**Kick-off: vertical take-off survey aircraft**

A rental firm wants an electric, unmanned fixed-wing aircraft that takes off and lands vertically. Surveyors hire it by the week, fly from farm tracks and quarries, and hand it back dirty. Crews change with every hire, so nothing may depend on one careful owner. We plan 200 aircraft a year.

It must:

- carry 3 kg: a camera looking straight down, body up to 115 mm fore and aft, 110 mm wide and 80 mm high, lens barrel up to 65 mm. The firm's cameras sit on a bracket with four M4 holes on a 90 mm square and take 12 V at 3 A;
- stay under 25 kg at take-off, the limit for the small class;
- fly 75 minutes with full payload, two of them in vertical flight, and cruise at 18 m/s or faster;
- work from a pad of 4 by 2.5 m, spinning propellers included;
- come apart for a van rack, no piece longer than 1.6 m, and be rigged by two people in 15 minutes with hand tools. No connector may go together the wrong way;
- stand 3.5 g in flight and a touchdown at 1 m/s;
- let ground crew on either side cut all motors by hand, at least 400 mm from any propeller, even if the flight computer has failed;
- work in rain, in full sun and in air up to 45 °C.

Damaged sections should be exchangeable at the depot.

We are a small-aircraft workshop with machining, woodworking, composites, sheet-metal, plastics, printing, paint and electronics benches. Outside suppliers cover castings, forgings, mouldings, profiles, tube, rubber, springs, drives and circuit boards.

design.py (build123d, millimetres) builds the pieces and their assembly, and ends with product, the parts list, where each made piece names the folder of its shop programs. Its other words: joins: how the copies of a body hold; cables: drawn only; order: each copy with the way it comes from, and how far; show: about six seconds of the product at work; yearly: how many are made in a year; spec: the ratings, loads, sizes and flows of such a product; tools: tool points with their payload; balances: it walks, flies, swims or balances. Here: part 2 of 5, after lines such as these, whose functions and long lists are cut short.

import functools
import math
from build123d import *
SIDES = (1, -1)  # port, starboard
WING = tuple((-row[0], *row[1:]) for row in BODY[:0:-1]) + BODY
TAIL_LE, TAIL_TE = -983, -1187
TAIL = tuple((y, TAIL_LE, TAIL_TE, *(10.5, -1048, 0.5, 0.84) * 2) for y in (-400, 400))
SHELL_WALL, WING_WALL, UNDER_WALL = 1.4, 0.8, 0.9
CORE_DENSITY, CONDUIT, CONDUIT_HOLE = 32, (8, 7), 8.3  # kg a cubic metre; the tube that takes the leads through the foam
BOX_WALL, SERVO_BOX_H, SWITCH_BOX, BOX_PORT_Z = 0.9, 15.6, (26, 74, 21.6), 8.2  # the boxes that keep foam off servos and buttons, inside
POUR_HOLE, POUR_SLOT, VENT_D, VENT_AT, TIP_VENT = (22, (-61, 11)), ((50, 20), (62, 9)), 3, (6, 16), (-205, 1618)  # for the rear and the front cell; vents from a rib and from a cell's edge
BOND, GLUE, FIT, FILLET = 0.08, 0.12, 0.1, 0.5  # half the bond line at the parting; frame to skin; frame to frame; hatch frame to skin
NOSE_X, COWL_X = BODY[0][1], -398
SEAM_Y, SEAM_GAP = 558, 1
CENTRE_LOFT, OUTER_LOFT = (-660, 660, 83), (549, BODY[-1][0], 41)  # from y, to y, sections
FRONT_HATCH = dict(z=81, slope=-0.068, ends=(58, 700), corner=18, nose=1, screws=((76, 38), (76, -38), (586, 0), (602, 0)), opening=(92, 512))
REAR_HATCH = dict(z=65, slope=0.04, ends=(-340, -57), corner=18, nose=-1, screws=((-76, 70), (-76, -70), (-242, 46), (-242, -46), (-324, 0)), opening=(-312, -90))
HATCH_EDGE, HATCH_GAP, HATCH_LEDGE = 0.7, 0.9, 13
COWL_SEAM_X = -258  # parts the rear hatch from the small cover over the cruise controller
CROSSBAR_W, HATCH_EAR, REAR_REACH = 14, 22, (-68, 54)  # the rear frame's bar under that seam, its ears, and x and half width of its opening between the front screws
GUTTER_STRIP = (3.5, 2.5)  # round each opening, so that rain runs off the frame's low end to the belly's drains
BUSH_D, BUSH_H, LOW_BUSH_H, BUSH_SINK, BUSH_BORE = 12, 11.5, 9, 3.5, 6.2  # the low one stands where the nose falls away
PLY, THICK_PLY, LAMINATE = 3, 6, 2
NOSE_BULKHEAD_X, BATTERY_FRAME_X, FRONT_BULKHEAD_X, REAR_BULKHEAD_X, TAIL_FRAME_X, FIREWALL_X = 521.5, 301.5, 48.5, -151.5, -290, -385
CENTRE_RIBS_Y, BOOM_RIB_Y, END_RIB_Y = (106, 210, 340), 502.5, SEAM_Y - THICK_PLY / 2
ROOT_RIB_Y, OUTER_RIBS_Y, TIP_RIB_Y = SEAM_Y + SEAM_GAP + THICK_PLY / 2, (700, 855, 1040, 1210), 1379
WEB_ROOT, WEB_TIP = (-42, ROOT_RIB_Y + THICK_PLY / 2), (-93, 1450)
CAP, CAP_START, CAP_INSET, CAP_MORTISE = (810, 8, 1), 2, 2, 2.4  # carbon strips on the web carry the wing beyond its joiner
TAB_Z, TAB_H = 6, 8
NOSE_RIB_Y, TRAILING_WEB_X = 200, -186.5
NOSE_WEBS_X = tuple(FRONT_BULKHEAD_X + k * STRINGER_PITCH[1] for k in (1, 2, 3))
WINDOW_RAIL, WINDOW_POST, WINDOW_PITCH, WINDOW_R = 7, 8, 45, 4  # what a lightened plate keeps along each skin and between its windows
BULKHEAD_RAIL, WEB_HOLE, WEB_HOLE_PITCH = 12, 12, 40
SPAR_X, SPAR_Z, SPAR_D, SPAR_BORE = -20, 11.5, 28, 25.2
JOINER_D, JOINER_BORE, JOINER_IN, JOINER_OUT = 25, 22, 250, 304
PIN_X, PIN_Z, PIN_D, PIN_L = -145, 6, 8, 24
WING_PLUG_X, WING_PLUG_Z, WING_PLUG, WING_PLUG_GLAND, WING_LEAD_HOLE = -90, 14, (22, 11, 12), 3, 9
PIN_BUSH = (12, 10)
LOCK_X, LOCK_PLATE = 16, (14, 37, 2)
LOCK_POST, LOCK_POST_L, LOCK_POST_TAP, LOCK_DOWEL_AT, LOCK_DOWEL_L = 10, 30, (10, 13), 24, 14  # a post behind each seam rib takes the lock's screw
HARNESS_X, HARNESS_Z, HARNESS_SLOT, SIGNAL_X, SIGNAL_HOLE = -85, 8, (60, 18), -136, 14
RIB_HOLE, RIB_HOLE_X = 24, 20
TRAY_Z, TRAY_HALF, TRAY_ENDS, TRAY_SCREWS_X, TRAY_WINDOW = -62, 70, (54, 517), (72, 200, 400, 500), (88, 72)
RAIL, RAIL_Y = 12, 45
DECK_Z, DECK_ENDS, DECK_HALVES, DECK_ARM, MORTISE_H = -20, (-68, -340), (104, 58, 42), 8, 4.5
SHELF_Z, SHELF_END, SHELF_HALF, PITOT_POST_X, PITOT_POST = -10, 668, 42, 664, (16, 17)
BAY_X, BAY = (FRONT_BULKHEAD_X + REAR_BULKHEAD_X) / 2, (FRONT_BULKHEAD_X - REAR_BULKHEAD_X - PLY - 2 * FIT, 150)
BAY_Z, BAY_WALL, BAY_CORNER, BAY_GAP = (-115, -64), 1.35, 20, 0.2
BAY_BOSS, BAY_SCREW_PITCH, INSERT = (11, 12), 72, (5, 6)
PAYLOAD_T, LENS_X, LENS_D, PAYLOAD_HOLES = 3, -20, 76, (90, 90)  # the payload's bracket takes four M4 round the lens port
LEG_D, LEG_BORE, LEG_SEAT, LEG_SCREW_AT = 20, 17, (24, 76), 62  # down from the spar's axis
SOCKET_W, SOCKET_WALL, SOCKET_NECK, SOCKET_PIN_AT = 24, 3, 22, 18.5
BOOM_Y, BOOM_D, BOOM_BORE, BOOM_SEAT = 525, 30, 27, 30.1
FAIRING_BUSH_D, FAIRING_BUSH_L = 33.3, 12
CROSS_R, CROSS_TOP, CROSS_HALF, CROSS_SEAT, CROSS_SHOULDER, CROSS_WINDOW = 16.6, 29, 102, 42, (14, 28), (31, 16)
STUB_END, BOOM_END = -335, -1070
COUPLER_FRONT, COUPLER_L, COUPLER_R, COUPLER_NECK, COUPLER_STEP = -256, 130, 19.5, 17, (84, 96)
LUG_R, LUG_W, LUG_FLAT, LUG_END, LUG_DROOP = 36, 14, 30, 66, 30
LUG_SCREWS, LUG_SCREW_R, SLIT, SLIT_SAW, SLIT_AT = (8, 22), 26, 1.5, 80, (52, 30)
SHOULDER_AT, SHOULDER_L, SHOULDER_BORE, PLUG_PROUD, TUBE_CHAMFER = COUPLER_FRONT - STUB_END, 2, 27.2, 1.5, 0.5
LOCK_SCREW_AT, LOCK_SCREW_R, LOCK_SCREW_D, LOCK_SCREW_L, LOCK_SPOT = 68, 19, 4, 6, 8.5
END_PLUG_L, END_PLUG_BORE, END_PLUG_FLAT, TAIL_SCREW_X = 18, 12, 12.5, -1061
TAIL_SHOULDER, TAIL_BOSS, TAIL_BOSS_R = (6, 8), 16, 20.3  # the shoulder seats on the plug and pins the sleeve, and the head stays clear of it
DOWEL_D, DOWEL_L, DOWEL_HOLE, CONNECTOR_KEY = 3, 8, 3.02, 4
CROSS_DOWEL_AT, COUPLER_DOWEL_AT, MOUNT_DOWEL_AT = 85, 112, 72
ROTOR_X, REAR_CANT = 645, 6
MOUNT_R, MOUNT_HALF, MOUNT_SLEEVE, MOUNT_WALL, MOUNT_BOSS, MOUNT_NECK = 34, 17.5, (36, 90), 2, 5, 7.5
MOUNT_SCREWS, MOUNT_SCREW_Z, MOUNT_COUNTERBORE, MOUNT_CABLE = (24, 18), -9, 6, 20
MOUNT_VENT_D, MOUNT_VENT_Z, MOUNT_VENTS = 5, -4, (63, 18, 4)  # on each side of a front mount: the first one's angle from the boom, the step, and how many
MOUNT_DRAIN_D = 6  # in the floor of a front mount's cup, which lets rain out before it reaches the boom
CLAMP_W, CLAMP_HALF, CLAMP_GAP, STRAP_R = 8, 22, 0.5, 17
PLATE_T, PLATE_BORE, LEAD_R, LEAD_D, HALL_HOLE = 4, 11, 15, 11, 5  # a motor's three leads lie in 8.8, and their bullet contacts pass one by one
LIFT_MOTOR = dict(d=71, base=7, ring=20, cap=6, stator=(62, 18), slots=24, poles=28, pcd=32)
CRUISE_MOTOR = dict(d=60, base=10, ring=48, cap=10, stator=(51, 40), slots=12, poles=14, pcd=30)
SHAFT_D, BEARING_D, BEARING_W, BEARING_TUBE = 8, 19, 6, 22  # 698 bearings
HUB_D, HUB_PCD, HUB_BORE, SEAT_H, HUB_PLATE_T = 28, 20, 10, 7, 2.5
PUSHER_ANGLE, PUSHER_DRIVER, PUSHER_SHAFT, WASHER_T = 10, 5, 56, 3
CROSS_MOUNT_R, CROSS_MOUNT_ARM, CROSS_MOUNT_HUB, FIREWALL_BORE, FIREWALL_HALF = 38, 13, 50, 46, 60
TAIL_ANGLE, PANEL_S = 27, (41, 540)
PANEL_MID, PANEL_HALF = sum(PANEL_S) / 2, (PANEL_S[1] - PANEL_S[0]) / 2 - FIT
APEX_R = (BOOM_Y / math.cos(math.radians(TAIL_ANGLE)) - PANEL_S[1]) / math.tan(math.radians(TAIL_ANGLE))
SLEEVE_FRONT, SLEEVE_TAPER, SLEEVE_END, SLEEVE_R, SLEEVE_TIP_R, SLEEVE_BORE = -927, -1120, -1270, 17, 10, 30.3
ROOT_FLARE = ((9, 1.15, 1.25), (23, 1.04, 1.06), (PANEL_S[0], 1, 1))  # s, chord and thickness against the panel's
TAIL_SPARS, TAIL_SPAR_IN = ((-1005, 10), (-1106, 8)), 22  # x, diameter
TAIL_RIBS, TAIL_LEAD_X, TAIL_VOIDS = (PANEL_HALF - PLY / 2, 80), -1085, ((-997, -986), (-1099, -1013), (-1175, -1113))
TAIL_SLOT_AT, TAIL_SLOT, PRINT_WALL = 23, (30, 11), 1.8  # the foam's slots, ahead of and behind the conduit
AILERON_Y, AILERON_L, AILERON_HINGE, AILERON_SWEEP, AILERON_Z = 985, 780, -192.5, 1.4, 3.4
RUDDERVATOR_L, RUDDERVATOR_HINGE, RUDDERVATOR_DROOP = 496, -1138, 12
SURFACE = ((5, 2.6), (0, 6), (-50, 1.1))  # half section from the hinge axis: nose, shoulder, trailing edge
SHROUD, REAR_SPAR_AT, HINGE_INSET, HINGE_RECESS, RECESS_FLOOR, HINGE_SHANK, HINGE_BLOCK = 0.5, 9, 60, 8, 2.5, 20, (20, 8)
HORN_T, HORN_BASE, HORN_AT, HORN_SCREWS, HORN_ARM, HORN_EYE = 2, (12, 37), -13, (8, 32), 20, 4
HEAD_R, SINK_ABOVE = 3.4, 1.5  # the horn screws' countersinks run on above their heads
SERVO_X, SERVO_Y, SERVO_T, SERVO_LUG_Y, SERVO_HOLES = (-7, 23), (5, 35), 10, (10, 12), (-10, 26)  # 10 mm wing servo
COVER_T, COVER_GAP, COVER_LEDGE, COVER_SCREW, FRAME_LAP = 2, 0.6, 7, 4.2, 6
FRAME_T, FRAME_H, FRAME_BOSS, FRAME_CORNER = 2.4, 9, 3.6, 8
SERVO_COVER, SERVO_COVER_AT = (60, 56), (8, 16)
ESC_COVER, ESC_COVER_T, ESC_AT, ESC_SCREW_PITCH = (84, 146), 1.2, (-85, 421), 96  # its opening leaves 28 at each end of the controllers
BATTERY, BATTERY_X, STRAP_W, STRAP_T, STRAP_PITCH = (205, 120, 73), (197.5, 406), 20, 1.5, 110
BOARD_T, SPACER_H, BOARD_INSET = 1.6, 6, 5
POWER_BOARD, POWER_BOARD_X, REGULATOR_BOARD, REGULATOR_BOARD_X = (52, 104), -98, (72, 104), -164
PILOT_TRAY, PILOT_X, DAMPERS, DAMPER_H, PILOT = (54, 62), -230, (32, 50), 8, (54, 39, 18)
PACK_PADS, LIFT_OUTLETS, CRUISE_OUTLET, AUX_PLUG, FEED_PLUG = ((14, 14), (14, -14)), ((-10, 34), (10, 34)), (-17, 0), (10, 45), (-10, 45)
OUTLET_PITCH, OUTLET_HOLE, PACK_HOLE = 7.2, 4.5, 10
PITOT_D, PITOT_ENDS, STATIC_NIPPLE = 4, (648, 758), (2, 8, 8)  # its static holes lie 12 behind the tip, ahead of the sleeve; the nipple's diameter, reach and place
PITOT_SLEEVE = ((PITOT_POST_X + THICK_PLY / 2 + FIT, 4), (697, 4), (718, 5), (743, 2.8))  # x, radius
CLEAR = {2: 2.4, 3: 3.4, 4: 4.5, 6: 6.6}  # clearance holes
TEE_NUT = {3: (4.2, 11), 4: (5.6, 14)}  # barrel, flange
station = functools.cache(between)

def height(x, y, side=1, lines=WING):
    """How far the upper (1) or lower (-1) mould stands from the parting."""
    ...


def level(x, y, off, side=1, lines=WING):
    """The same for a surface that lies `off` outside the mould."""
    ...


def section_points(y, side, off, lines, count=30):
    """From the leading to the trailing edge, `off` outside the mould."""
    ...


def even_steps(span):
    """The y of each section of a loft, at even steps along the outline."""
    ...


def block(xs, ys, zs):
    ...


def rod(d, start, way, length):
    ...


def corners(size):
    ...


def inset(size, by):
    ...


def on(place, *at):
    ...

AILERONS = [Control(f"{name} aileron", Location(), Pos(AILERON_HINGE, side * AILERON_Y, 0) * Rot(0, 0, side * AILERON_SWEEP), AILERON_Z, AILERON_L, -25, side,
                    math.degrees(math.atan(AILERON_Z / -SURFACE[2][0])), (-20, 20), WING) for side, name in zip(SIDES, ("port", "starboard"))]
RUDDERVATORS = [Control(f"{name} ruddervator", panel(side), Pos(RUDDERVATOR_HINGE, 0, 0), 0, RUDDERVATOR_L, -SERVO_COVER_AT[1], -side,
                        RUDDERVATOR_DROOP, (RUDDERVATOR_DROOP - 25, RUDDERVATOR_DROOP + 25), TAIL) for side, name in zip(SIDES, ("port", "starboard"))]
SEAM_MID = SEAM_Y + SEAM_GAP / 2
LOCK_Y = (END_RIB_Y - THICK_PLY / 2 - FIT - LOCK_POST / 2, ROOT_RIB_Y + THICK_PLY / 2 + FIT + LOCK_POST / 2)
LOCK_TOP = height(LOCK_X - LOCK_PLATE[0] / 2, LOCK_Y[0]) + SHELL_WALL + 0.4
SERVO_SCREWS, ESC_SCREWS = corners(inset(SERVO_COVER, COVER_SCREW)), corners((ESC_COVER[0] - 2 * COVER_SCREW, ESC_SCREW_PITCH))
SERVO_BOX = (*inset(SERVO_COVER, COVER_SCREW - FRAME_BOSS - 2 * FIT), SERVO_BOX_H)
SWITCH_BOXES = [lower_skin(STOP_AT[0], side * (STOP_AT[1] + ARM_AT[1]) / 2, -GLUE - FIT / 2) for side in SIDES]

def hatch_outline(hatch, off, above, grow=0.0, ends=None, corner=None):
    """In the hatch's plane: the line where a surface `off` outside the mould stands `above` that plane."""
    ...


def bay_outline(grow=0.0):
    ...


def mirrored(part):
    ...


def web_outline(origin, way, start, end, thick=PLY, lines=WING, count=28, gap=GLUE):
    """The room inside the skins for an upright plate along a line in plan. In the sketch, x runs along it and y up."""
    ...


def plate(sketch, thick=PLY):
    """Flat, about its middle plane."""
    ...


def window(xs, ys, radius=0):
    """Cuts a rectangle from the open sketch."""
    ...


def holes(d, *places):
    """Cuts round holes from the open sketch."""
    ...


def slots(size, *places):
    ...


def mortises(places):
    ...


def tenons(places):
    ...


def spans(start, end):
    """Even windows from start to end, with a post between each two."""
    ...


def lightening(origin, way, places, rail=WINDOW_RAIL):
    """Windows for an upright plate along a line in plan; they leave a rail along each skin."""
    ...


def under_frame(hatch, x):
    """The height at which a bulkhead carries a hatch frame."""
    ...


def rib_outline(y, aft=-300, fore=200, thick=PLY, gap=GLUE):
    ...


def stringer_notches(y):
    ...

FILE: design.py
def centre_rib(y, gap=GLUE):
    ends = (REAR_BULKHEAD_X + PLY / 2 + FIT, FRONT_BULKHEAD_X - PLY / 2 - FIT)
    outline = rib_outline(y, *ends, gap=gap)
    with BuildSketch() as sketch:
        add(outline)
        tenons(ends)
        if y < 150:  # clear of the hatch frames
            window((-200, 200), (under_frame(REAR_HATCH, ends[0]) - 6, 200))
            window((-136, -70), (22, 40), WINDOW_R)
            window((-58, -14), (-50, -14), WINDOW_R)
            window((-4, 36), (-54, -14), WINDOW_R)
        holes(SPAR_D + 2 * FIT, (SPAR_X, SPAR_Z))
        slots(HARNESS_SLOT, (HARNESS_X, HARNESS_Z))
        holes(SIGNAL_HOLE, (SIGNAL_X, HARNESS_Z))
        if y == CENTRE_RIBS_Y[1]:
            holes(DOWEL_D + FIT, (SPAR_X, SPAR_Z - SOCKET_PIN_AT))
            with Locations((ends[0], TAB_Z)):
                Rectangle(ends[0] - TRAILING_WEB_X + PLY / 2, TAB_H, align=(Align.MAX, Align.CENTER))
        holes(RIB_HOLE, (RIB_HOLE_X, SPAR_Z))
        stringer_notches(y)
    return plate(sketch.sketch)


def make_pod_rib():
    return centre_rib(CENTRE_RIBS_Y[0], 0)


def make_fillet_rib():
    return centre_rib(CENTRE_RIBS_Y[1])


def make_centre_rib():
    return centre_rib(CENTRE_RIBS_Y[2])


def make_boom_rib():
    outline = rib_outline(BOOM_RIB_Y)
    with BuildSketch() as sketch:
        add(outline)
        mortises([NOSE_WEBS_X[0], FRONT_BULKHEAD_X, REAR_BULKHEAD_X])
        holes(SPAR_D + 2 * FIT, (SPAR_X, SPAR_Z))
        holes(CROSS_WINDOW[1], *[(SPAR_X + way * CROSS_WINDOW[0], 0) for way in SIDES])
        holes(WING_LEAD_HOLE, (WING_PLUG_X, WING_PLUG_Z + 5))
        holes(RIB_HOLE, ((FRONT_BULKHEAD_X + NOSE_WEBS_X[0]) / 2, 9))
        stringer_notches(BOOM_RIB_Y)
    return plate(sketch.sketch)


def seam_rib(y, tube, pin):
    outline = rib_outline(y, thick=THICK_PLY)
    with BuildSketch() as sketch:
        add(outline)
        holes(tube + 2 * FIT, (SPAR_X, SPAR_Z))
        holes(pin + 2 * FIT, (PIN_X, PIN_Z))
        with Locations((WING_PLUG_X, WING_PLUG_Z)):
            Rectangle(*inset(WING_PLUG, -FIT), mode=Mode.SUBTRACT)
        holes(DOWEL_D + FIT, (LOCK_X, LOCK_TOP - LOCK_DOWEL_AT))
        slots(*POUR_SLOT)
        holes(*POUR_HOLE)
    return plate(sketch.sketch, THICK_PLY)


def make_end_rib():
    return seam_rib(END_RIB_Y, SPAR_D, PIN_BUSH[0])


def make_root_rib():
    return seam_rib(ROOT_RIB_Y, JOINER_D, PIN_D)


WEB_WAY = (Vector(WEB_TIP) - Vector(WEB_ROOT)).normalized()
HALF_LAP, LAP_Z = PLY + 0.6, 8


def web_x(y):
    return WEB_ROOT[0] + (y - WEB_ROOT[1]) * WEB_WAY.X / WEB_WAY.Y


def rear_spar_x(y):
    return AILERON_HINGE + REAR_SPAR_AT - (y - AILERON_Y) * math.tan(math.radians(AILERON_SWEEP))


def cap_z(y, side):
    """The middle of the upper or the lower spar cap, which runs straight from the root rib to the tip rib."""
    root, tip = (side * (height(web_x(at) + PLY, at, side) - CAP_INSET - CAP[1] / 2) for at in (WEB_ROOT[1], TIP_RIB_Y))
    return root + (tip - root) * (y - WEB_ROOT[1]) / (TIP_RIB_Y - WEB_ROOT[1])


def conduit_runs(k):
    """The ends of a wing's two conduits: from the plug's gland into the servo box, and on into the switch box."""
    side, cover, reach = SIDES[k], AILERONS[k].cover, SERVO_BOX[1] / 2 - 0.5
    gland = Vector(WING_PLUG_X, side * (SEAM_MID + WING_PLUG[2] - WING_PLUG_GLAND + 0.5), WING_PLUG_Z)
    inboard, outboard = (on(cover, 0, end * side * reach, BOX_PORT_Z) for end in (-1, 1))
    return (gland, inboard), (outboard, on(SWITCH_BOXES[k], 0, side * (0.5 - SWITCH_BOX[1] / 2), BOX_PORT_Z))


def conduit_at(y):
    """The x and z at which a conduit passes a rib; nothing beyond the switch box."""
    passing = [a + (b - a) * ((y - a.Y) / (b.Y - a.Y)) for a, b in conduit_runs(0) if a.Y < y < b.Y]
    return [(p.X, p.Z) for p in passing]


def rib_windows(y):
    """The pouring lance and the rising foam pass through these."""
    web, nose, tail = web_x(y), station(WING, y)[1] - 22, rear_spar_x(y) + 26
    posts = [tail, *(x + side * (CONDUIT_HOLE / 2 + 5) for x, _ in conduit_at(y) for side in (-1, 1)), web - WINDOW_POST]
    front = SPAR_X + JOINER_D / 2 + WINDOW_POST if y < SEAM_Y + JOINER_OUT else web + WINDOW_POST + CAP_MORTISE
    cells = [*zip(posts[::2], posts[1::2]), (front, nose)]
    return lightening((0, y), (1, 0), [span for cell in cells for span in spans(*cell)], WINDOW_RAIL - 1)


def outer_rib(y):
    aft, le = rear_spar_x(y) + PLY / 2 + 1.5 * FIT if y < TIP_RIB_Y else -300, station(WING, y)[1]
    outline, windows = rib_outline(y, aft, le + 5), rib_windows(y)
    with BuildSketch() as sketch:
        add(outline)
        window((web_x(y) - HALF_LAP / 2, web_x(y) + HALF_LAP / 2), (LAP_Z, 60))
        if y < SEAM_Y + JOINER_OUT:
            holes(JOINER_D + 2 * FIT, (SPAR_X, SPAR_Z))
        add(windows, mode=Mode.SUBTRACT)
        for place in conduit_at(y):
            holes(CONDUIT_HOLE + FIT, place)
        if y < TIP_RIB_Y:
            face, half = web_x(y) + PLY / 2, CAP[1] / 2 + 0.3
            window((face - 0.3, face + CAP_MORTISE - 0.3), (cap_z(y, -1) - half, cap_z(y, -1) + half))
            window((face, face + CAP_MORTISE - 0.3), (cap_z(y, 1) - half, 60))
    return plate(sketch.sketch)


def make_wing_rib_a():
    return outer_rib(OUTER_RIBS_Y[0])


def make_wing_rib_b():
    return outer_rib(OUTER_RIBS_Y[1])


def make_wing_rib_c():
    return outer_rib(OUTER_RIBS_Y[2])


def make_wing_rib_d():
    return outer_rib(OUTER_RIBS_Y[3])


def make_tip_rib():
    return outer_rib(TIP_RIB_Y)


def web_holes():
    """Midway between the caps; they let the foam level out between the two cells."""
    bays = list(zip((ROOT_RIB_Y, *OUTER_RIBS_Y), OUTER_RIBS_Y))
    ys = [(a + b) / 2 + k * WEB_HOLE_PITCH for a, b in bays for k in (-1, 0, 1)]
    return [((y - WEB_ROOT[1]) / WEB_WAY.Y, (cap_z(y, 1) + cap_z(y, -1)) / 2) for y in ys]


def make_wing_web():
    outline = web_outline(WEB_ROOT, tuple(WEB_WAY), 2.5 * FIT, math.dist(WEB_ROOT, WEB_TIP))
    with BuildSketch() as sketch:
        add(outline)
        for y in (*OUTER_RIBS_Y, TIP_RIB_Y):
            u = (y - WEB_ROOT[1]) / WEB_WAY.Y
            window((u - HALF_LAP / 2, u + HALF_LAP / 2), (-30, LAP_Z + FIT))
        holes(WEB_HOLE, *web_holes())
    return plate(sketch.sketch)


def make_spar_cap():
    with BuildPart() as cap:
        Box(*CAP)
    return cap.part


def make_aileron_spar():
    sweep = math.radians(AILERON_SWEEP)
    origin = (Pos(0, 0, -AILERON_Z) * AILERONS[0].hinge * Pos(REAR_SPAR_AT, 0, 0)).position
    ends = [(y - origin.Y) / math.cos(sweep) for y in (WEB_ROOT[1] + 1.5 * FIT, TIP_RIB_Y - PLY / 2 - 1.5 * FIT)]
    outline = web_outline(tuple(origin), (-math.sin(sweep), math.cos(sweep)), *ends)
    with BuildSketch() as sketch:
        add(outline)
        holes(3.2, *[(y, AILERON_Z) for y in AILERONS[0].hinges_y])
    return plate(sketch.sketch)


def tail_conduit():
    """Its x and z in a panel."""
    port = on(RUDDERVATORS[0].on_skin, 0, 0, BOX_PORT_Z)
    return port.X, port.Z


def tail_slots():
    """The foam is poured through one, and the air leaves by the other."""
    slots(TAIL_SLOT, *[(tail_conduit()[0] + side * TAIL_SLOT_AT, 0) for side in SIDES])


def make_tail_rib():
    outline = web_outline((0, 0), (1, 0), RUDDERVATOR_HINGE + REAR_SPAR_AT + PLY / 2 + FIT, TAIL_LE + 5, lines=TAIL)
    with BuildSketch() as sketch:
        add(outline)
        for x, d in TAIL_SPARS:
            holes(d + 2 * FIT, (x, 0))
        holes(CONDUIT_HOLE, tail_conduit())
        tail_slots()
    return plate(sketch.sketch)


def make_ruddervator_spar():
    depth = 2 * level(RUDDERVATOR_HINGE + REAR_SPAR_AT - PLY / 2, 0, -FIT, 1, TAIL)
    with BuildSketch() as sketch:
        Rectangle(2 * PANEL_HALF, depth)
        holes(3.2, *[(y, 0) for y in RUDDERVATORS[0].hinges_y])
    return plate(sketch.sketch)


def make_hinge_block():
    """Doubles a rear spar where a hinge is bonded in."""
    with BuildSketch() as sketch:
        Rectangle(*HINGE_BLOCK)
        holes(3.2, (0, 0))
    return plate(sketch.sketch)


# ================================================================ Foam cores
# Conduits, boxes and a cap on the joiner are bonded into the frame, so the foam fills all the rest and nothing has to be drawn out.
# The closed panel stands root upward in a nest that holds its shape, with tape over the slits at its end ribs. It is filled bay by bay from the far end,
# through a lance, until foam shows at each vent; its weight proves the fill. The foam bonds the two skins all over and behind their seam, and carries them
# to 13 MPa before they wrinkle: sun and 3.5 g together make 7. It also runs into the sharp edges and the vents, where it is cut flush and sealed
def box_outline(size, grow=0.0):
    with BuildSketch() as outline:
        RectangleRounded(*inset(size, -grow), FRAME_BOSS + 2 * FIT + grow)
    return outline.sketch


def foam_box(size, foot, ports):
    """Open toward the lower skin, which is z = 0; its rim stands at `foot`, and a conduit enters by each port."""
    outside, inside = box_outline(size, BOX_WALL), box_outline(size)
    with BuildPart() as box:
        extrude(Pos(0, 0, foot) * outside, size[2] + BOX_WALL - foot)
        extrude(inside, size[2], mode=Mode.SUBTRACT)
        add([rod(CONDUIT_HOLE, (0, 0, BOX_PORT_Z), (0, end, 0), size[1]) for end in ports], mode=Mode.SUBTRACT)
    return box.part


def make_servo_box():
    """Bonded on a servo frame, round its four bosses."""
    return foam_box(SERVO_BOX, FRAME_T, SIDES)


def make_switch_box():
    """Bonded on the skin, over a wing's two buttons."""
    return foam_box(SWITCH_BOX, 0, [-1])


def make_joiner_cap():
    """Shuts the joiner's outer end against the foam."""
    with BuildSketch() as sketch:
        Circle(JOINER_BORE / 2 - FIT)
    return plate(sketch.sketch)


def box_room(size):
    with BuildPart() as room:
        extrude(Pos(0, 0, -5) * box_outline(size, BOX_WALL + FIT), size[2] + BOX_WALL + FIT + 5)
    return room.part


def core_section(y, lines=WING):
    """The room between the two skins, short of the trailing edge."""
    halves = [[Vector(p.X, y, side * p.Z) for p in section_points(y, side, -GLUE, lines)[2:-3]] for side in SIDES]
    return Wire([*(Edge.make_spline(half, parameters=list(range(len(half)))) for half in halves), *(Edge.make_line(halves[0][k], halves[1][k]) for k in (0, -1))])


def control_rooms(control, end):
    """What the rear spar, the hinge blocks, and the servo's frame and box keep free of foam. The hinges' holes are drilled on into it."""
    face, (a, b) = REAR_SPAR_AT + PLY / 2 + FIT, inset(HINGE_BLOCK, -FIT)
    rooms = [block((-100, face), (-600, end), (-50, 50))]
    for y in control.hinges_y:
        rooms += [block((0, face + PLY + FIT), (y - a / 2, y + a / 2), (-b / 2, b / 2)), rod(3.2, (0, y, 0), FORE, face + 5)]
    with BuildPart() as frame:
        with BuildSketch(Plane.XY.offset(FRAME_T + FIT)):
            RectangleRounded(*inset(SERVO_COVER, -FRAME_LAP - FIT), FRAME_CORNER + FIT)
        extrude(amount=-10)
    return [*(control.hinge * room for room in rooms), control.cover * frame.part, control.cover * box_room(SERVO_BOX)]


def root_rooms():
    """What stands through a root rib, or behind it."""
    plug, post = inset(WING_PLUG, -FIT), LOCK_POST / 2 + FIT
    return [rod(JOINER_D + 2 * FIT, (SPAR_X, SEAM_Y, SPAR_Z), PORT, JOINER_OUT + FIT), rod(PIN_D + 2 * FIT, (PIN_X, SEAM_MID, PIN_Z), PORT, PIN_L / 2 + FIT),
            Pos(WING_PLUG_X, SEAM_MID, WING_PLUG_Z) * block((-plug[0] / 2, plug[0] / 2), (0, WING_PLUG[2] + 2 * FIT), (-plug[1] / 2, plug[1] / 2)),
            Pos(LOCK_X, LOCK_Y[1], LOCK_TOP) * block((-post, post), (-LOCK_POST, post), (-LOCK_POST_L - FIT, 0))]


@functools.cache
def make_port_wing_core():
    web, rooms = upright(WEB_ROOT, tuple(WEB_WAY))[0], [*control_rooms(AILERONS[0], TIP_RIB_Y - AILERON_Y), *root_rooms(), SWITCH_BOXES[0] * box_room(SWITCH_BOX)]
    rooms += [rod(CONDUIT[0] + 2 * FIT, start, end - start, (end - start).length) for start, end in conduit_runs(0)]
    windows = {y: rib_windows(y) for y in (*OUTER_RIBS_Y, TIP_RIB_Y)}
    with BuildPart() as core:
        add(Solid.make_loft([core_section(y) for y in even_steps(OUTER_LOFT)[:-1]]))
        add(block((-300, 200), (WEB_ROOT[1] + FIT / 2, 1700), (-50, 50)), mode=Mode.INTERSECT)
        for y, openings in windows.items():
            with BuildSketch(Plane.XZ.offset(-y)):
                Rectangle(800, 100)
                add(openings, mode=Mode.SUBTRACT)
            extrude(amount=PLY / 2 + FIT, both=True, mode=Mode.SUBTRACT)
        with BuildSketch(Plane(web)):
            with Locations((-PLY, 0)):
                Rectangle(math.dist(WEB_ROOT, WEB_TIP) + PLY + FIT, 100, align=(Align.MIN, Align.CENTER))
            holes(WEB_HOLE - 2 * FIT, *web_holes())
        extrude(amount=PLY / 2 + FIT, both=True, mode=Mode.SUBTRACT)
        add([place * block(*((-size / 2 - FIT, size / 2 + FIT) for size in CAP)) for place in CAPS[:2]], mode=Mode.SUBTRACT)
        for room in rooms:
            add(room, mode=Mode.SUBTRACT)
    return core.part


def make_starboard_wing_core():
    return mirrored(make_port_wing_core())


def make_tail_core():
    """The two panels are alike, so each has a conduit to both its ends."""
    half, rooms, (lead_x, lead_z) = PANEL_HALF - PLY - FIT, control_rooms(RUDDERVATORS[0], 600), tail_conduit()
    with BuildPart() as core:
        extrude(Face(core_section(-half, TAIL)), 2 * half, dir=PORT)
        for side in SIDES:
            with BuildSketch(Plane.XZ.offset(side * TAIL_RIBS[1])):
                Rectangle(3000, 100)
                tail_slots()
            extrude(amount=PLY / 2 + FIT, both=True, mode=Mode.SUBTRACT)
        add([rod(d + 2 * FIT, (x, -PANEL_HALF, 0), PORT, 2 * PANEL_HALF) for x, d in TAIL_SPARS], mode=Mode.SUBTRACT)
        add(rod(CONDUIT[0] + 2 * FIT, (lead_x, -PANEL_HALF, lead_z), PORT, 2 * PANEL_HALF), mode=Mode.SUBTRACT)
        for room in rooms:
            add(PANELS[0].inverse() * room, mode=Mode.SUBTRACT)
    return core.part


# ================================================================ Hatch frames, decks and trays
def frame_openings(hatch):
    """From the front one back."""
    inner = hatch_outline(hatch, -FILLET, 0, -HATCH_LEDGE, hatch["opening"], 12)
    with BuildSketch() as openings:
        add(inner)
        if hatch is REAR_HATCH:
            with Locations((REAR_REACH[0], 0)):
                RectangleRounded(40, 2 * REAR_REACH[1], 3, align=(Align.MAX, Align.CENTER))
            window((COWL_SEAM_X - CROSSBAR_W / 2, COWL_SEAM_X + CROSSBAR_W / 2), (-200, 200))
            for (x, y), side in zip(hatch["screws"][2:], SIDES):
                window((COWL_SEAM_X - CROSSBAR_W / 2 + 1, x + HATCH_EAR / 2), (y - side * HATCH_EAR / 2, side * 200), 5)
    return openings.faces().sort_by(Axis.X, reverse=True)


def hatch_frame(hatch, ends):
    outer, openings = hatch_outline(hatch, -FILLET, 0, ends=ends, corner=6), frame_openings(hatch)
    with BuildSketch() as sketch:
        add(outer)
        add(openings, mode=Mode.SUBTRACT)
        holes(TEE_NUT[3][0], *hatch["screws"])
    return plate(sketch.sketch)


def make_front_hatch_frame():
    return hatch_frame(FRONT_HATCH, (FRONT_BULKHEAD_X - 12, 700))


def make_rear_hatch_frame():
    return hatch_frame(REAR_HATCH, (-352, -48))


def gutter_strip(hatch, k=0):
    opening = frame_openings(hatch)[k]
    with BuildPart() as strip:
        with BuildSketch():
            add(opening)
            offset(amount=GUTTER_STRIP[0])
            add(opening, mode=Mode.SUBTRACT)
        extrude(amount=GUTTER_STRIP[1])
    return strip.part


def on_board(size, x):
    return [(x + u, v) for u, v in corners(inset(size, BOARD_INSET))]


BOARD_SCREWS = on_board(POWER_BOARD, POWER_BOARD_X) + on_board(REGULATOR_BOARD, REGULATOR_BOARD_X)
DAMPER_PLACES = [(PILOT_X + u, v) for u, v in corners(DAMPERS)]


def make_equipment_deck():
    wide, middle, narrow = DECK_HALVES
    step, tip = REAR_BULKHEAD_X + PLY / 2 + FIT, FIREWALL_X - THICK_PLY / 2 + FIT  # two arms are tenoned into the firewall
    half = [(DECK_ENDS[0], wide + 0.4), (step, wide + 0.4), (step, middle), (-240, middle), (TAIL_FRAME_X + 10, narrow),
            (tip, narrow), (tip, narrow - DECK_ARM), (FIREWALL_X + 8, narrow - DECK_ARM), (DECK_ENDS[1], 24)]
    with BuildSketch() as sketch:
        Polygon(*half, *[(x, -y) for x, y in half[::-1]], align=None)
        holes(TEE_NUT[3][0], *BOARD_SCREWS, *DAMPER_PLACES)
        for x, size in ((POWER_BOARD_X, (34, 76)), (REGULATOR_BOARD_X - 10, (32, 76))):
            with Locations((x, 0)):
                RectangleRounded(*size, 8, mode=Mode.SUBTRACT)
        holes(30, (PILOT_X, 0))
    return plate(sketch.sketch)


def make_nose_shelf():
    root = NOSE_BULKHEAD_X + PLY / 2 + FIT
    half = [(SHELF_END, PITOT_POST[0] / 2 + 1), (root + 60, SHELF_HALF), (root, SHELF_HALF), (root, 20), (root - PLY - FIT, 20)]
    with BuildSketch() as sketch:
        Polygon(*half, *[(x, -y) for x, y in half[::-1]], align=None)
    return plate(sketch.sketch)


def make_pitot_post():
    with BuildSketch() as sketch:
        with Locations((0, SHELF_Z)):
            Rectangle(*PITOT_POST, align=(Align.CENTER, Align.MIN))
        fillet(sketch.vertices().group_by(Axis.Y)[-1], 6)
        holes(PITOT_D + FIT, (0, 0))
    return plate(sketch.sketch, THICK_PLY)


RAIL_ENDS = (FRONT_BULKHEAD_X - PLY / 2, NOSE_BULKHEAD_X + PLY / 2)


def make_tray_rail():
    with BuildPart() as rail:
        with BuildSketch(Plane.YZ.offset(RAIL_ENDS[0])):
            Rectangle(RAIL, RAIL)
        extrude(amount=RAIL_ENDS[1] - RAIL_ENDS[0])
        with Locations([(x, 0, RAIL / 2) for x in TRAY_SCREWS_X]):
            Hole(1, RAIL)
    return rail.part


def on_rails(xs):
    return [(x, side * RAIL_Y) for x in xs for side in SIDES]


STRAPS_X = [x + way * STRAP_PITCH / 2 for x in BATTERY_X for way in (-1, 1)]


def make_battery_tray():
    with BuildPart() as tray:
        with BuildSketch():
            with Locations((sum(TRAY_ENDS) / 2, 0)):
                RectangleRounded(TRAY_ENDS[1] - TRAY_ENDS[0], 2 * TRAY_HALF, 4)
            slots((STRAP_W + 14, 4), *[(x, side * (BATTERY[1] + STRAP_T) / 2) for x in STRAPS_X for side in SIDES])
            with Locations([(x, 0) for x in STRAPS_X]):
                RectangleRounded(*TRAY_WINDOW, 10, mode=Mode.SUBTRACT)
        extrude(amount=-LAMINATE)
        with Locations(on_rails(TRAY_SCREWS_X)):
            CounterSinkHole(1.6, 3.05, counter_sink_angle=90)
    return tray.part


BAY_SCREWS = [(BAY_X + k * BAY_SCREW_PITCH, side * (BAY[1] - BAY_BOSS[0] - 1) / 2) for k in (-1, 0, 1) for side in SIDES]


def make_payload_bay():
    """A coaming through the belly, bonded to it and to the two main bulkheads; z = 0 is the face that the plate is screwed to."""
    outside, inside = bay_outline(), bay_outline(-BAY_WALL)
    with BuildPart() as coaming:
        with BuildSketch():
            add(outside)
            add(inside, mode=Mode.SUBTRACT)
        extrude(amount=BAY_Z[1] - BAY_Z[0])
        with BuildSketch():
            with Locations(BAY_SCREWS):
                RectangleRounded(BAY_BOSS[0], BAY_BOSS[0], 2)
        extrude(amount=BAY_BOSS[1])
        with Locations([(x, y, BAY_BOSS[1]) for x, y in BAY_SCREWS]):
            Hole(INSERT[0] / 2, BAY_BOSS[1])
    return coaming.part


def make_payload_plate():
    """The bay's floor and its hatch: the payload is screwed to it on the bench, and both go up together."""
    outline = bay_outline()
    with BuildPart() as floor:
        with BuildSketch():
            add(outline)
            holes(LENS_D, (LENS_X, 0))
            holes(CLEAR[4], *BAY_SCREWS, *[(LENS_X + u, v) for u, v in corners(PAYLOAD_HOLES)])
        extrude(amount=-PAYLOAD_T)
    return floor.part


def make_autopilot_tray():
    with BuildSketch() as sketch:
        RectangleRounded(*PILOT_TRAY, 5)
        holes(CLEAR[3], *corners(DAMPERS))
    return plate(sketch.sketch, LAMINATE)


def board(size, *lead_holes):
    with BuildPart() as part:
        with BuildSketch():
            RectangleRounded(*size, 3)
            holes(3.2, *on_board(size, 0))
            for d, places in lead_holes:
                holes(d, *places)
        extrude(amount=BOARD_T)
    return part.part

# The two poles of each XT60 socket, minus first
OUTLETS = [[(x + way * OUTLET_PITCH / 2, side * y) for way in (-1, 1)] for side in SIDES for x, y in LIFT_OUTLETS] + [[(CRUISE_OUTLET[0], way * OUTLET_PITCH / 2) for way in (-1, 1)]]


def make_power_board():
    return board(POWER_BOARD, (PACK_HOLE, PACK_PADS), (OUTLET_HOLE, sum(OUTLETS, [])))


def make_regulator_board():
    return board(REGULATOR_BOARD)


def cover_frame(size, screws):
    """Bonded inside the lower skin; the cover bears on its underside."""
    with BuildPart() as frame:
        with BuildSketch():
            RectangleRounded(*inset(size, -FRAME_LAP), FRAME_CORNER)
            RectangleRounded(*inset(size, COVER_LEDGE), 3, mode=Mode.SUBTRACT)
        extrude(amount=FRAME_T)
        with BuildSketch():
            with Locations(screws):
                Circle(FRAME_BOSS)
        extrude(amount=FRAME_H)
        with Locations([(u, v, FRAME_H) for u, v in screws]):
            Hole(1.15)
    return frame.part


def make_servo_frame():
    return cover_frame(SERVO_COVER, SERVO_SCREWS)


def make_controller_frame():
    return cover_frame(ESC_COVER, ESC_SCREWS)


def cover_outline(size, screws):
    with BuildSketch() as sketch:
        RectangleRounded(*size, 4)
        holes(3.2, *screws)
    return sketch.sketch


def make_controller_cover():
    """The lift controllers' heat sink, in the air under the wing."""
    outline = cover_outline(ESC_COVER, ESC_SCREWS)
    with BuildPart() as cover:
        extrude(outline, -ESC_COVER_T)
    return cover.part


@functools.cache
def make_right_servo_cover():
    outline, (x, y) = cover_outline(SERVO_COVER, SERVO_SCREWS), SERVO_COVER_AT
    with BuildPart() as cover:
        extrude(outline, -COVER_T)
        for xs in ((SERVO_X[0] - 7.5, SERVO_X[0] - 0.3), (SERVO_X[1] + 0.3, SERVO_X[1] + 7.5)):  # posts for the servo's lugs
            add(block((xs[0] - x, xs[1] - x), (SERVO_LUG_Y[1] - y, SERVO_LUG_Y[1] + 8 - y), (0, SERVO_T)))
        add([rod(1.8, (u - x, SERVO_LUG_Y[1] - y, SERVO_T / 2), (0, 1, 0), 8) for u in SERVO_HOLES], mode=Mode.SUBTRACT)
        with BuildSketch():
            with Locations((-x - 1, -y)):
                SlotOverall(24, 4)
        extrude(amount=-COVER_T, mode=Mode.SUBTRACT)
    return cover.part


def make_left_servo_cover():
    return mirrored(make_right_servo_cover())


# ================================================================ Control surfaces and tail fittings
SURFACE_SECTION = [*SURFACE, *((x, -z) for x, z in SURFACE[::-1])]


def horn_screws(control):
    """On the surface: the heads of the two screws that hold its horn."""
    depth = 2 * abs(control.on_surface.position.Z) - 0.5
    return [control.on_surface * Pos(0, -control.hand * y, depth) for y in HORN_SCREWS]


def surface(control):
    r, q, floor, end = HINGE_RECESS / 2, 1.55, -RECESS_FLOOR, -HINGE_SHANK - 1
    seat = turned([(0, end - 0.6 * q), (q, end), (q, floor - 0.6 * (r - q)), (r, floor), (r, 8), (0, 8)])  # a hinge's two drilled steps
    with BuildPart() as strip:
        with BuildSketch(Plane.XZ):
            Polygon(*SURFACE_SECTION, align=None)
        extrude(amount=control.length / 2, both=True)
        for y in control.hinges_y:
            add(seat.moved(Pos(0, y, 0) * Rot(0, 90, 0)), mode=Mode.SUBTRACT)
        with Locations([head * Pos(0, 0, SINK_ABOVE) for head in horn_screws(control)]):
            CounterSinkHole(CLEAR[3] / 2, HEAD_R + SINK_ABOVE, 20, 90)
    return strip.part


def make_port_aileron():
    return surface(AILERONS[0])


def make_starboard_aileron():
    return surface(AILERONS[1])


def make_port_ruddervator():
    return surface(RUDDERVATORS[0])


def make_starboard_ruddervator():
    return surface(RUDDERVATORS[1])


HORN_PIN = (AILERONS[0].horn.inverse() * AILERONS[0].pins[0]).position


def horn_blade():
    """From the end of the bend down to the eye; the sketch's y is the horn's z."""
    with BuildSketch() as blade:
        with BuildLine():
            CenterArc((HORN_PIN.X, HORN_PIN.Z), HORN_EYE, 0, 360)
            Line((-HORN_BASE[0] / 2, -2 * HORN_T - 2), (HORN_BASE[0] / 2, -2 * HORN_T - 2))
        make_hull()
        with Locations((0, -2 * HORN_T - 1)):
            Rectangle(HORN_BASE[0], 2)
    return blade.sketch


@functools.cache
def make_right_horn():
    """Bent from sheet; the base lies under z = 0 and the blade hangs at y = 0"""
    t, blade = HORN_T, horn_blade()
    with BuildPart() as horn:
        with BuildSketch(Plane.YZ):
            with Locations((-1.5 * t, -2 * t)):
                Circle(2 * t)
                Circle(t, mode=Mode.SUBTRACT)
                Rectangle(2 * t, 2 * t, align=Align.MIN, mode=Mode.INTERSECT)
                with Locations((0, t)):
                    Rectangle(HORN_BASE[1] - 1.5 * t, t, align=(Align.MAX, Align.MIN))
        extrude(amount=HORN_BASE[0] / 2, both=True)
        extrude(Plane.XZ * blade, t / 2, both=True)
        add([rod(CLEAR[3], (0, -y, 0), (0, 0, -1), t) for y in HORN_SCREWS], mode=Mode.SUBTRACT)
        add(rod(2, (HORN_PIN.X, -t, HORN_PIN.Z), (0, 1, 0), 2 * t), mode=Mode.SUBTRACT)
    return horn.part


def make_left_horn():
    return mirrored(make_right_horn())


def tail_section(off, s=0.0, chord=1.0, thick=1.0):
    """The whole tail section at y = s, stretched forward from its trailing edge."""
    upper = [Vector(TAIL_TE + (p.X - TAIL_TE) * chord, s, max(p.Z, 0) * thick) for p in section_points(0, 1, off, TAIL)]
    upper = upper if off > 0 else upper[:-3]
    points = [*upper[::-1], *(Vector(p.X, s, -p.Z) for p in upper[1:])]
    return Face(Wire([Edge.make_spline(points, parameters=list(range(len(points)))), Edge.make_line(points[-1], points[0])]))


def tail_voids(s):
    core = tail_section(WING_WALL - PRINT_WALL, s)
    return [(core & block(xs, (s - 1, s + 1), (-20, 20))).faces()[0] for xs in TAIL_VOIDS]


@functools.cache
def make_starboard_tail_sleeve():
    """About the boom's axis; its stub points along +y."""
    down = Vector(0, -math.sin(math.radians(TAIL_ANGLE)), -math.cos(math.radians(TAIL_ANGLE)))
    flare, voids = [tail_section(WING_WALL, *row) for row in ROOT_FLARE], tail_voids(PANEL_S[0])
    with BuildPart() as sleeve:
        with BuildSketch(Plane.XY):
            with BuildLine():
                shoulder = (SLEEVE_END + SLEEVE_TIP_R, -SLEEVE_TIP_R)
                Polyline((SLEEVE_END, 0), (SLEEVE_FRONT, 0), (SLEEVE_FRONT, -SLEEVE_R), (SLEEVE_TAPER, -SLEEVE_R))
                TangentArc((SLEEVE_TAPER, -SLEEVE_R), shoulder, tangent=(-1, 0))
                RadiusArc(shoulder, (SLEEVE_END, 0), SLEEVE_TIP_R + 0.1)
            make_face()
        revolve(axis=Axis.X)
        loft(flare)
        add(rod(TAIL_BOSS, (TAIL_SCREW_X, 0, 0), down, TAIL_BOSS_R))
        with BuildSketch(Plane.XY):  # the boom's seat, and room for the servo's plug behind it
            r = SLEEVE_BORE / 2
            Polygon((SLEEVE_FRONT, 0), (-1260, 0), (-1250, -8.8), (-1200, -12.8), (-1160, -14.4), (BOOM_END - 4, -14), (BOOM_END - 0.5, -r),
                    (SLEEVE_FRONT - 0.6, -r), (SLEEVE_FRONT, -r - 0.6), align=None)
        revolve(axis=Axis.X, mode=Mode.SUBTRACT)
        for void in voids:
            extrude(void, PANEL_S[0] - SLEEVE_R - 2, dir=(0, -1, 0), mode=Mode.SUBTRACT)
        add([rod(d + 0.3, (x, PANEL_S[0], 0), (0, -1, 0), TAIL_SPAR_IN + 1) for x, d in TAIL_SPARS], mode=Mode.SUBTRACT)
        add(rod(10, (TAIL_LEAD_X, 0, 0), (0, 1, 0), 30), mode=Mode.SUBTRACT)
        add(rod(TAIL_SHOULDER[0] + 0.2, (TAIL_SCREW_X, 0, 0), down, 30), mode=Mode.SUBTRACT)
    return sleeve.part


def make_port_tail_sleeve():
    return mirrored(make_starboard_tail_sleeve())


def make_tail_apex():
    """Bends from the starboard panel's end at y = 0 over to the port panel's."""
    bend, face, voids = Axis((0, 0, -APEX_R), (-1, 0, 0)), tail_section(WING_WALL), tail_voids(0)
    sockets = [rod(d + 0.3, (x, 0, 0), (0, way, 0), TAIL_SPAR_IN + 1).rotate(bend, angle) for x, d in TAIL_SPARS for way, angle in ((1, 0), (-1, 2 * TAIL_ANGLE))]
    with BuildPart() as apex:
        revolve(face, bend, 2 * TAIL_ANGLE)
        for void in voids:
            revolve(void, bend, 2 * TAIL_ANGLE, mode=Mode.SUBTRACT)
        add(sockets, mode=Mode.SUBTRACT)
    return apex.part


# ================================================================ Machined fittings
def turned(profile):
    """A profile of (radius, z) turned about z."""
    with BuildPart() as part:
        with BuildSketch(Plane.XZ):
            Polygon(*profile, align=None)
        revolve(axis=Axis.Z)
    return part.part


def ring_profile(d, bore, length, edge=0.4):
    r, q = d / 2, bore / 2
    return [(q + edge, 0), (r - edge, 0), (r, edge), (r, length - edge), (r - edge, length), (q + edge, length), (q, length - edge), (q, edge)]


def cross_section():
    with BuildSketch() as profile:
        Circle(CROSS_R)
        with Locations((0, CROSS_TOP / 2)):
            Rectangle(2 * CROSS_R, CROSS_TOP)
        chamfer(profile.vertices().group_by(Axis.Y)[-1], 4)
    return profile.sketch


CROSS_CONE = [(CROSS_R + 16, CROSS_SHOULDER[0]), (CROSS_R, CROSS_SHOULDER[1])]  # radius, z


def make_boom_cross():
    """Carries both booms of one side on the spar. The boom's axis is z, y is up and -x inboard"""
    seat, bore = BOOM_SEAT / 2, BOOM_BORE / 2
    half = [*CROSS_CONE, (CROSS_R, CROSS_HALF), (seat + 0.5, CROSS_HALF), (seat, CROSS_HALF - 0.5), (seat, CROSS_SEAT), (bore, CROSS_SEAT)]
    profile, envelope = cross_section(), turned([*half, *((r, -z) for r, z in half[::-1])])
    with BuildPart() as cross:
        extrude(profile, CROSS_HALF, both=True)
        add(envelope, mode=Mode.INTERSECT)
        add(rod(SPAR_D + FIT, (-20, SPAR_Z, 0), (1, 0, 0), 40), mode=Mode.SUBTRACT)
        add([rod(CROSS_WINDOW[1], (0, 0, way * CROSS_WINDOW[0]), (-1, 0, 0), 20) for way in SIDES], mode=Mode.SUBTRACT)
        add([rod(DOWEL_HOLE, (0, 0, way * CROSS_DOWEL_AT), (0, 1, 0), 20) for way in SIDES], mode=Mode.SUBTRACT)
    return cross.part


def socket_outline():
    with BuildSketch() as outline:
        Circle(SPAR_D / 2 + SOCKET_WALL)
        Rectangle(LEG_SEAT[1], LEG_D + 2 * SOCKET_WALL, align=(Align.MIN, Align.CENTER))
        fillet(outline.vertices().filter_by(lambda v: 0 < v.X < SOCKET_NECK and abs(v.Y) > 1), 5.5)
    return outline.sketch


def make_leg_socket():
    """Bonded on the spar, whose axis is z, and dowelled to the fillet rib; the leg slides in along x and is held by a cross bolt"""
    outline, (floor, end), r = socket_outline(), LEG_SEAT, LEG_D / 2 + SOCKET_WALL
    corners_off = block((SOCKET_NECK, end), (-20, 20), (-20, 20)) - rod(2 * r - 0.2, (SOCKET_NECK, 0, 0), (1, 0, 0), end)
    seat = Rot(0, 90, 0) * turned([(0, floor), (LEG_D / 2 + FIT / 2, floor), (LEG_D / 2 + FIT / 2, end - 0.5), (LEG_D / 2 + FIT / 2 + 0.5, end), (0, end)])
    with BuildPart() as socket:
        extrude(outline, SOCKET_W / 2, both=True)
        add([corners_off, seat], mode=Mode.SUBTRACT)
        with Locations((0, 0, SOCKET_W / 2)):
            CounterSinkHole((SPAR_D + FIT) / 2, (SPAR_D + FIT) / 2 + 0.4, counter_sink_angle=90)
        for x, d in ((SOCKET_PIN_AT, DOWEL_HOLE), (LEG_SCREW_AT, 4 + FIT)):
            with Locations((x, 0, SOCKET_W / 2)):
                Hole(d / 2)
    return socket.part


def coupler_section():
    with BuildSketch() as profile:
        Circle(COUPLER_R)
        with Locations((LUG_R / 2, 0)):
            RectangleRounded(LUG_R, LUG_W, 3)
    return profile.sketch


COUPLER_TURNED = [(LUG_R + 1, LUG_FLAT), (COUPLER_R, LUG_END), (COUPLER_R, COUPLER_STEP[0]), (COUPLER_NECK, COUPLER_STEP[1]), (COUPLER_NECK, COUPLER_L)]


def coupler_way(side, turn=0):
    """Inboard in a coupler's axes; turned by -90, downward."""
    return Vector(1, 0, 0).rotate(Axis.Z, side * (LUG_DROOP + turn))


def coupler(side):
    """Bonded to the rear boom and clamped on the wing's stub. z runs aft from its mouth, the lug points along x."""
    seat, profile = BOOM_SEAT / 2, coupler_section()
    shoulder = [(seat, SHOULDER_AT + SHOULDER_L), (SHOULDER_BORE / 2, SHOULDER_AT + SHOULDER_L), (SHOULDER_BORE / 2, SHOULDER_AT), (seat, SHOULDER_AT)]
    envelope = turned([(LUG_R + 1, 0), *COUPLER_TURNED, (seat + 0.5, COUPLER_L), (seat, COUPLER_L - 0.5), *shoulder, (seat, 0.5), (seat + 0.5, 0)])
    lock = coupler_way(side)
    with BuildPart() as part:
        extrude(profile, COUPLER_L)
        add(envelope, mode=Mode.INTERSECT)
        with BuildSketch(Plane.XZ):  # the slit runs out as its saw does
            with Locations((SLIT_AT[0], 0)):
                SlotCenterToCenter(2 * SLIT_AT[1], SLIT_SAW, rotation=90)
        extrude(amount=SLIT / 2, both=True, mode=Mode.SUBTRACT)
        for z in LUG_SCREWS:
            add(rod(4, (LUG_SCREW_R, 0, z), (0, side, 0), LUG_W), mode=Mode.SUBTRACT)
            add(rod(CLEAR[4], (LUG_SCREW_R, 0, z), (0, -side, 0), LUG_W), mode=Mode.SUBTRACT)
        add(rod(LOCK_SCREW_D, (0, 0, LOCK_SCREW_AT), lock, 30), mode=Mode.SUBTRACT)
        add(rod(LOCK_SPOT, lock * LOCK_SCREW_R + Vector(0, 0, LOCK_SCREW_AT), lock, 10), mode=Mode.SUBTRACT)
        add(rod(DOWEL_HOLE, (0, 0, LOCK_SCREW_AT), -lock, 30), mode=Mode.SUBTRACT)  # the key pin, across from the lock screw
        add(rod(DOWEL_HOLE, (0, 0, COUPLER_DOWEL_AT), coupler_way(side, -90), 30), mode=Mode.SUBTRACT)
    return part.part


def make_port_coupler():
    return coupler(1)


def make_starboard_coupler():
    return coupler(-1)


def mount_outline():
    with BuildSketch() as outline:
        Circle(MOUNT_R)
        Rectangle(MOUNT_SLEEVE[1], 2 * MOUNT_HALF, align=(Align.MIN, Align.CENTER))
        fillet(outline.vertices().filter_by(lambda v: 0 < v.X < MOUNT_R and abs(v.Y) > 1), MOUNT_NECK)
    return outline.sketch


MOUNT_HOLES = corners((2 * MOUNT_SCREWS[0], 2 * MOUNT_SCREWS[1]))


def mount_pocket():
    with BuildSketch() as pocket:
        Circle(MOUNT_R - MOUNT_WALL)
        holes(2 * MOUNT_BOSS, *MOUNT_HOLES)
        fillet(pocket.vertices().filter_by(lambda v: abs(v.Y) > 1 and Vector(v).length > MOUNT_R - MOUNT_WALL - 0.01), 5.5)
    return pocket.sketch


def mount_vents():
    """The direction of each vent from the motor's axis."""
    first, step, count = MOUNT_VENTS
    return [Vector(1, 0, 0).rotate(Axis.Z, side * (first + k * step)) for side in SIDES for k in range(count)]


def make_front_motor_mount():
    """A cup under the motor with a sleeve, along +x, for the boom's end."""
    outline, pocket, (start, end) = mount_outline(), mount_pocket(), MOUNT_SLEEVE
    with BuildPart() as mount:
        extrude(outline, MOUNT_HALF, both=True)
        add(block((start, end), (-20, 20), (-20, 20)), mode=Mode.SUBTRACT)
        add(rod(2 * MOUNT_HALF - 1, (start, 0, 0), (1, 0, 0), end - start))
        extrude(Pos(0, 0, MOUNT_HALF) * pocket, 2 * MOUNT_HALF - 2, dir=(0, 0, -1), mode=Mode.SUBTRACT)
        add(rod(BOOM_SEAT, (start + 0.5, 0, 0), (1, 0, 0), end), mode=Mode.SUBTRACT)
        add(rod(MOUNT_CABLE, (20, 0, 0), (1, 0, 0), start), mode=Mode.SUBTRACT)
        add(rod(DOWEL_HOLE, (MOUNT_DOWEL_AT, 0, 0), (0, 0, -1), 30), mode=Mode.SUBTRACT)
        add([rod(MOUNT_VENT_D, (0, 0, MOUNT_VENT_Z), vent, MOUNT_R + 1) for vent in mount_vents()], mode=Mode.SUBTRACT)
        add(rod(MOUNT_DRAIN_D, (0, 0, 0), (0, 0, -1), MOUNT_HALF + 1), mode=Mode.SUBTRACT)
        with Locations([Location((x, y, -MOUNT_HALF), (180, 0, 0)) for x, y in MOUNT_HOLES]):
            CounterBoreHole(CLEAR[3] / 2, MOUNT_COUNTERBORE / 2, MOUNT_HALF + MOUNT_SCREW_Z)
    return mount.part


def saddle_outline():
    with BuildSketch() as outline:
        with Locations((0, CLAMP_GAP)):
            Rectangle(2 * CLAMP_HALF, MOUNT_HALF - CLAMP_GAP, align=(Align.CENTER, Align.MIN))
        Circle(BOOM_SEAT / 2, mode=Mode.SUBTRACT)
    return outline.sketch


def strap_outline():
    with BuildSketch() as outline:
        Circle(STRAP_R)
        window((-30, 30), (-CLAMP_GAP, 30))
        with Locations((0, -CLAMP_GAP)):
            Rectangle(2 * CLAMP_HALF, -MOUNT_SCREW_Z - CLAMP_GAP, align=(Align.CENTER, Align.MAX))
        Circle(BOOM_D / 2, mode=Mode.SUBTRACT)
    return outline.sketch


def clamp_half(outline):
    """On the rear boom, whose axis is z, with y up: the saddle is bonded on, and the strap is screwed up under it"""
    with BuildPart() as half:
        extrude(outline, CLAMP_W / 2, both=True)
        add([rod(CLEAR[3], (side * MOUNT_SCREWS[1], -20, 0), (0, 1, 0), 40) for side in SIDES], mode=Mode.SUBTRACT)
    return half.part


SADDLE_DOWEL = Vector(0, 1, 0).rotate(Axis.Z, REAR_CANT)


def make_clamp_saddle():
    """Its dowel hole leans by the rotor's cant, and meets a hole in the top of the boom; it is turned round for the other side."""
    plain = clamp_half(saddle_outline())
    with BuildPart() as saddle:
        add(plain)
        add(rod(DOWEL_HOLE, (0, 0, 0), SADDLE_DOWEL, 30), mode=Mode.SUBTRACT)
    return saddle.part


def make_clamp_strap():
    return clamp_half(strap_outline())


def bolt_circle(pcd, start=45):
    return [(pcd / 2 * math.cos(math.radians(start + 90 * k)), pcd / 2 * math.sin(math.radians(start + 90 * k))) for k in range(4)]


def motor_plate_outline():
    with BuildSketch() as outline:
        Circle(MOUNT_R)
        holes(PLATE_BORE, (0, 0))
        holes(LEAD_D, (LEAD_R, 0))
        holes(CLEAR[4], *bolt_circle(LIFT_MOTOR["pcd"]))
        slots((24, 12), (0, 23), (0, -23))  # air for the stator
        holes(LEAD_D, (-LEAD_R, 0))
    return outline.sketch


def make_motor_plate():
    outline = motor_plate_outline()
    with BuildPart() as part:
        extrude(outline, PLATE_T)
        with Locations([(x, y, PLATE_T) for x, y in MOUNT_HOLES]):
            Hole(1.5)
    return part.part


def make_cross_mount():
    """Between the cruise motor and the firewall"""
    with BuildPart() as part:
        with BuildSketch():
            Circle(CROSS_MOUNT_HUB / 2)
            for angle in (45, 135):
                SlotCenterToCenter(2 * CROSS_MOUNT_R, CROSS_MOUNT_ARM, rotation=angle)
            holes(PLATE_BORE, (0, 0))
            holes(LEAD_D, (LEAD_R, 0))
            holes(HALL_HOLE, (-LEAD_R, 0))
            holes(CLEAR[4], *bolt_circle(CRUISE_MOTOR["pcd"]), *bolt_circle(2 * CROSS_MOUNT_R))
        extrude(amount=PLATE_T)
    return part.part


def hub_ring(bore, length, screws=True):
    blank = turned(ring_profile(HUB_D, bore, length))
    with BuildPart() as part:
        add(blank)
        if screws:
            with Locations([(x, y, length) for x, y in bolt_circle(HUB_PCD)]):
                Hole(CLEAR[3] / 2)
    return part.part


def make_propeller_seat():
    return hub_ring(HUB_BORE, SEAT_H)


def make_propeller_plate():
    return hub_ring(HUB_BORE, HUB_PLATE_T)


def make_pusher_washer():
    return hub_ring(SHAFT_D + 0.2, WASHER_T, screws=False)


def make_fairing_bush():
    """Centres a boom in the mouth of its fairing."""
    return turned(ring_profile(FAIRING_BUSH_D, BOOM_D + 0.2, FAIRING_BUSH_L, 0.3))


def hatch_bush(tall):
    """Bonded in a hatch; it stands on the frame and takes the screw's head."""
    r, q, seat = BUSH_D / 2, CLEAR[3] / 2, tall - BUSH_SINK
    return turned([(q, 0), (r - 0.4, 0), (r, 0.4), (r, tall - 0.4), (r - 0.4, tall), (BUSH_BORE / 2, tall), (BUSH_BORE / 2, seat), (q, seat)])


def make_hatch_bush():
    return hatch_bush(BUSH_H)


def make_low_hatch_bush():
    return hatch_bush(LOW_BUSH_H)


def make_boom_end_plug():
    """Takes the tail's screw and the socket for its servo lead"""
    blank = turned(ring_profile(BOOM_BORE - 0.2, END_PLUG_BORE, END_PLUG_L))
    with BuildPart() as plug:
        add(blank)
        add(rod(4, (0, 0, TAIL_SCREW_X - BOOM_END), (1, 0, 0), BOOM_D), mode=Mode.SUBTRACT)
        add(rod(TAIL_SHOULDER[0] + 1, (END_PLUG_FLAT, 0, TAIL_SCREW_X - BOOM_END), (1, 0, 0), BOOM_D), mode=Mode.SUBTRACT)
    return plug.part


def make_pitot_sleeve():
    bore = PITOT_D / 2 + 0.05
    return turned([(bore, PITOT_SLEEVE[0][0] - NOSE_X), *((r, x - NOSE_X) for x, r in PITOT_SLEEVE), (bore, PITOT_SLEEVE[-1][0] - NOSE_X)])


def make_wing_lock():
    """Ties an outer wing to the centre wing across their seam. The outer screw comes out, and the plate swings aside on the inner one."""
    with BuildSketch() as sketch:
        RectangleRounded(LOCK_PLATE[1], LOCK_PLATE[0], 4)
        holes(4.2, *[(y - SEAM_MID, 0) for y in LOCK_Y])
    return plate(sketch.sketch, LOCK_PLATE[2])


def make_lock_post():
    """The lock draws it against its rib; its top, z = 0, stands just through the skin"""
    with BuildPart() as post:
        Box(LOCK_POST, LOCK_POST, LOCK_POST_L, align=(Align.CENTER, Align.CENTER, Align.MAX))
        Hole(2, LOCK_POST_TAP[0])
        Hole(1.65, LOCK_POST_TAP[1])
        add(rod(DOWEL_HOLE, (0, -LOCK_POST, -LOCK_DOWEL_AT), (0, 1, 0), 2 * LOCK_POST), mode=Mode.SUBTRACT)
    return post.part


def make_pin_bush():
    """In the end rib, for the wing's locating pin"""
    return turned(ring_profile(PIN_BUSH[0], PIN_D + FIT, PIN_BUSH[1], 0.5))


# ================================================================ Bought: tubes and fasteners
def tube(d, bore, length, *cross_holes, edge=0):
    """Along z. A cross hole is (diameter, z, direction) and goes through one wall."""
    with BuildPart() as part:
        with BuildSketch():
            Circle(d / 2)
            holes(bore, (0, 0))
        extrude(amount=length)
        if edge:
            chamfer(part.edges().filter_by(GeomType.CIRCLE).group_by(SortBy.RADIUS)[-1], edge)
        for size, z, way in cross_holes:
            add(rod(size, (0, 0, z), way, d), mode=Mode.SUBTRACT)
    return part.part


def screw(d, length, head, key=None):
    """Its head's profile stands on z = 0 and the shank points down; key is a hexagon socket, else a cross recess."""
    top = head[-1][1]
    body = turned([(0, -length), *shank_end(d, length, key), *head, (0, top)])
    with BuildPart() as part:
        add(body)
        with BuildSketch(Plane.XY.offset(top)):
            if key:
                RegularPolygon(key / 2, 6, major_radius=False)
            else:
                Rectangle(d, 0.25 * d)
                Rectangle(0.25 * d, d)
        extrude(amount=-0.4 * d, mode=Mode.SUBTRACT)
    return part.part


def shank_end(d, length, blunt):
    return [(d / 2 - 0.2, -length), (d / 2, 0.2 - length)] if blunt else [(d / 2, (1.2 if d == 3 else 0.8) * d - length)]


def cap_screw(d, length):
    r, key = {2: (1.9, 1.5), 3: (2.75, 2.5), 4: (3.5, 3)}[d]
    return screw(d, length, [(d / 2, 0), (r, 0), (r, 0.9 * d), (r - 0.1 * d, d)], key)
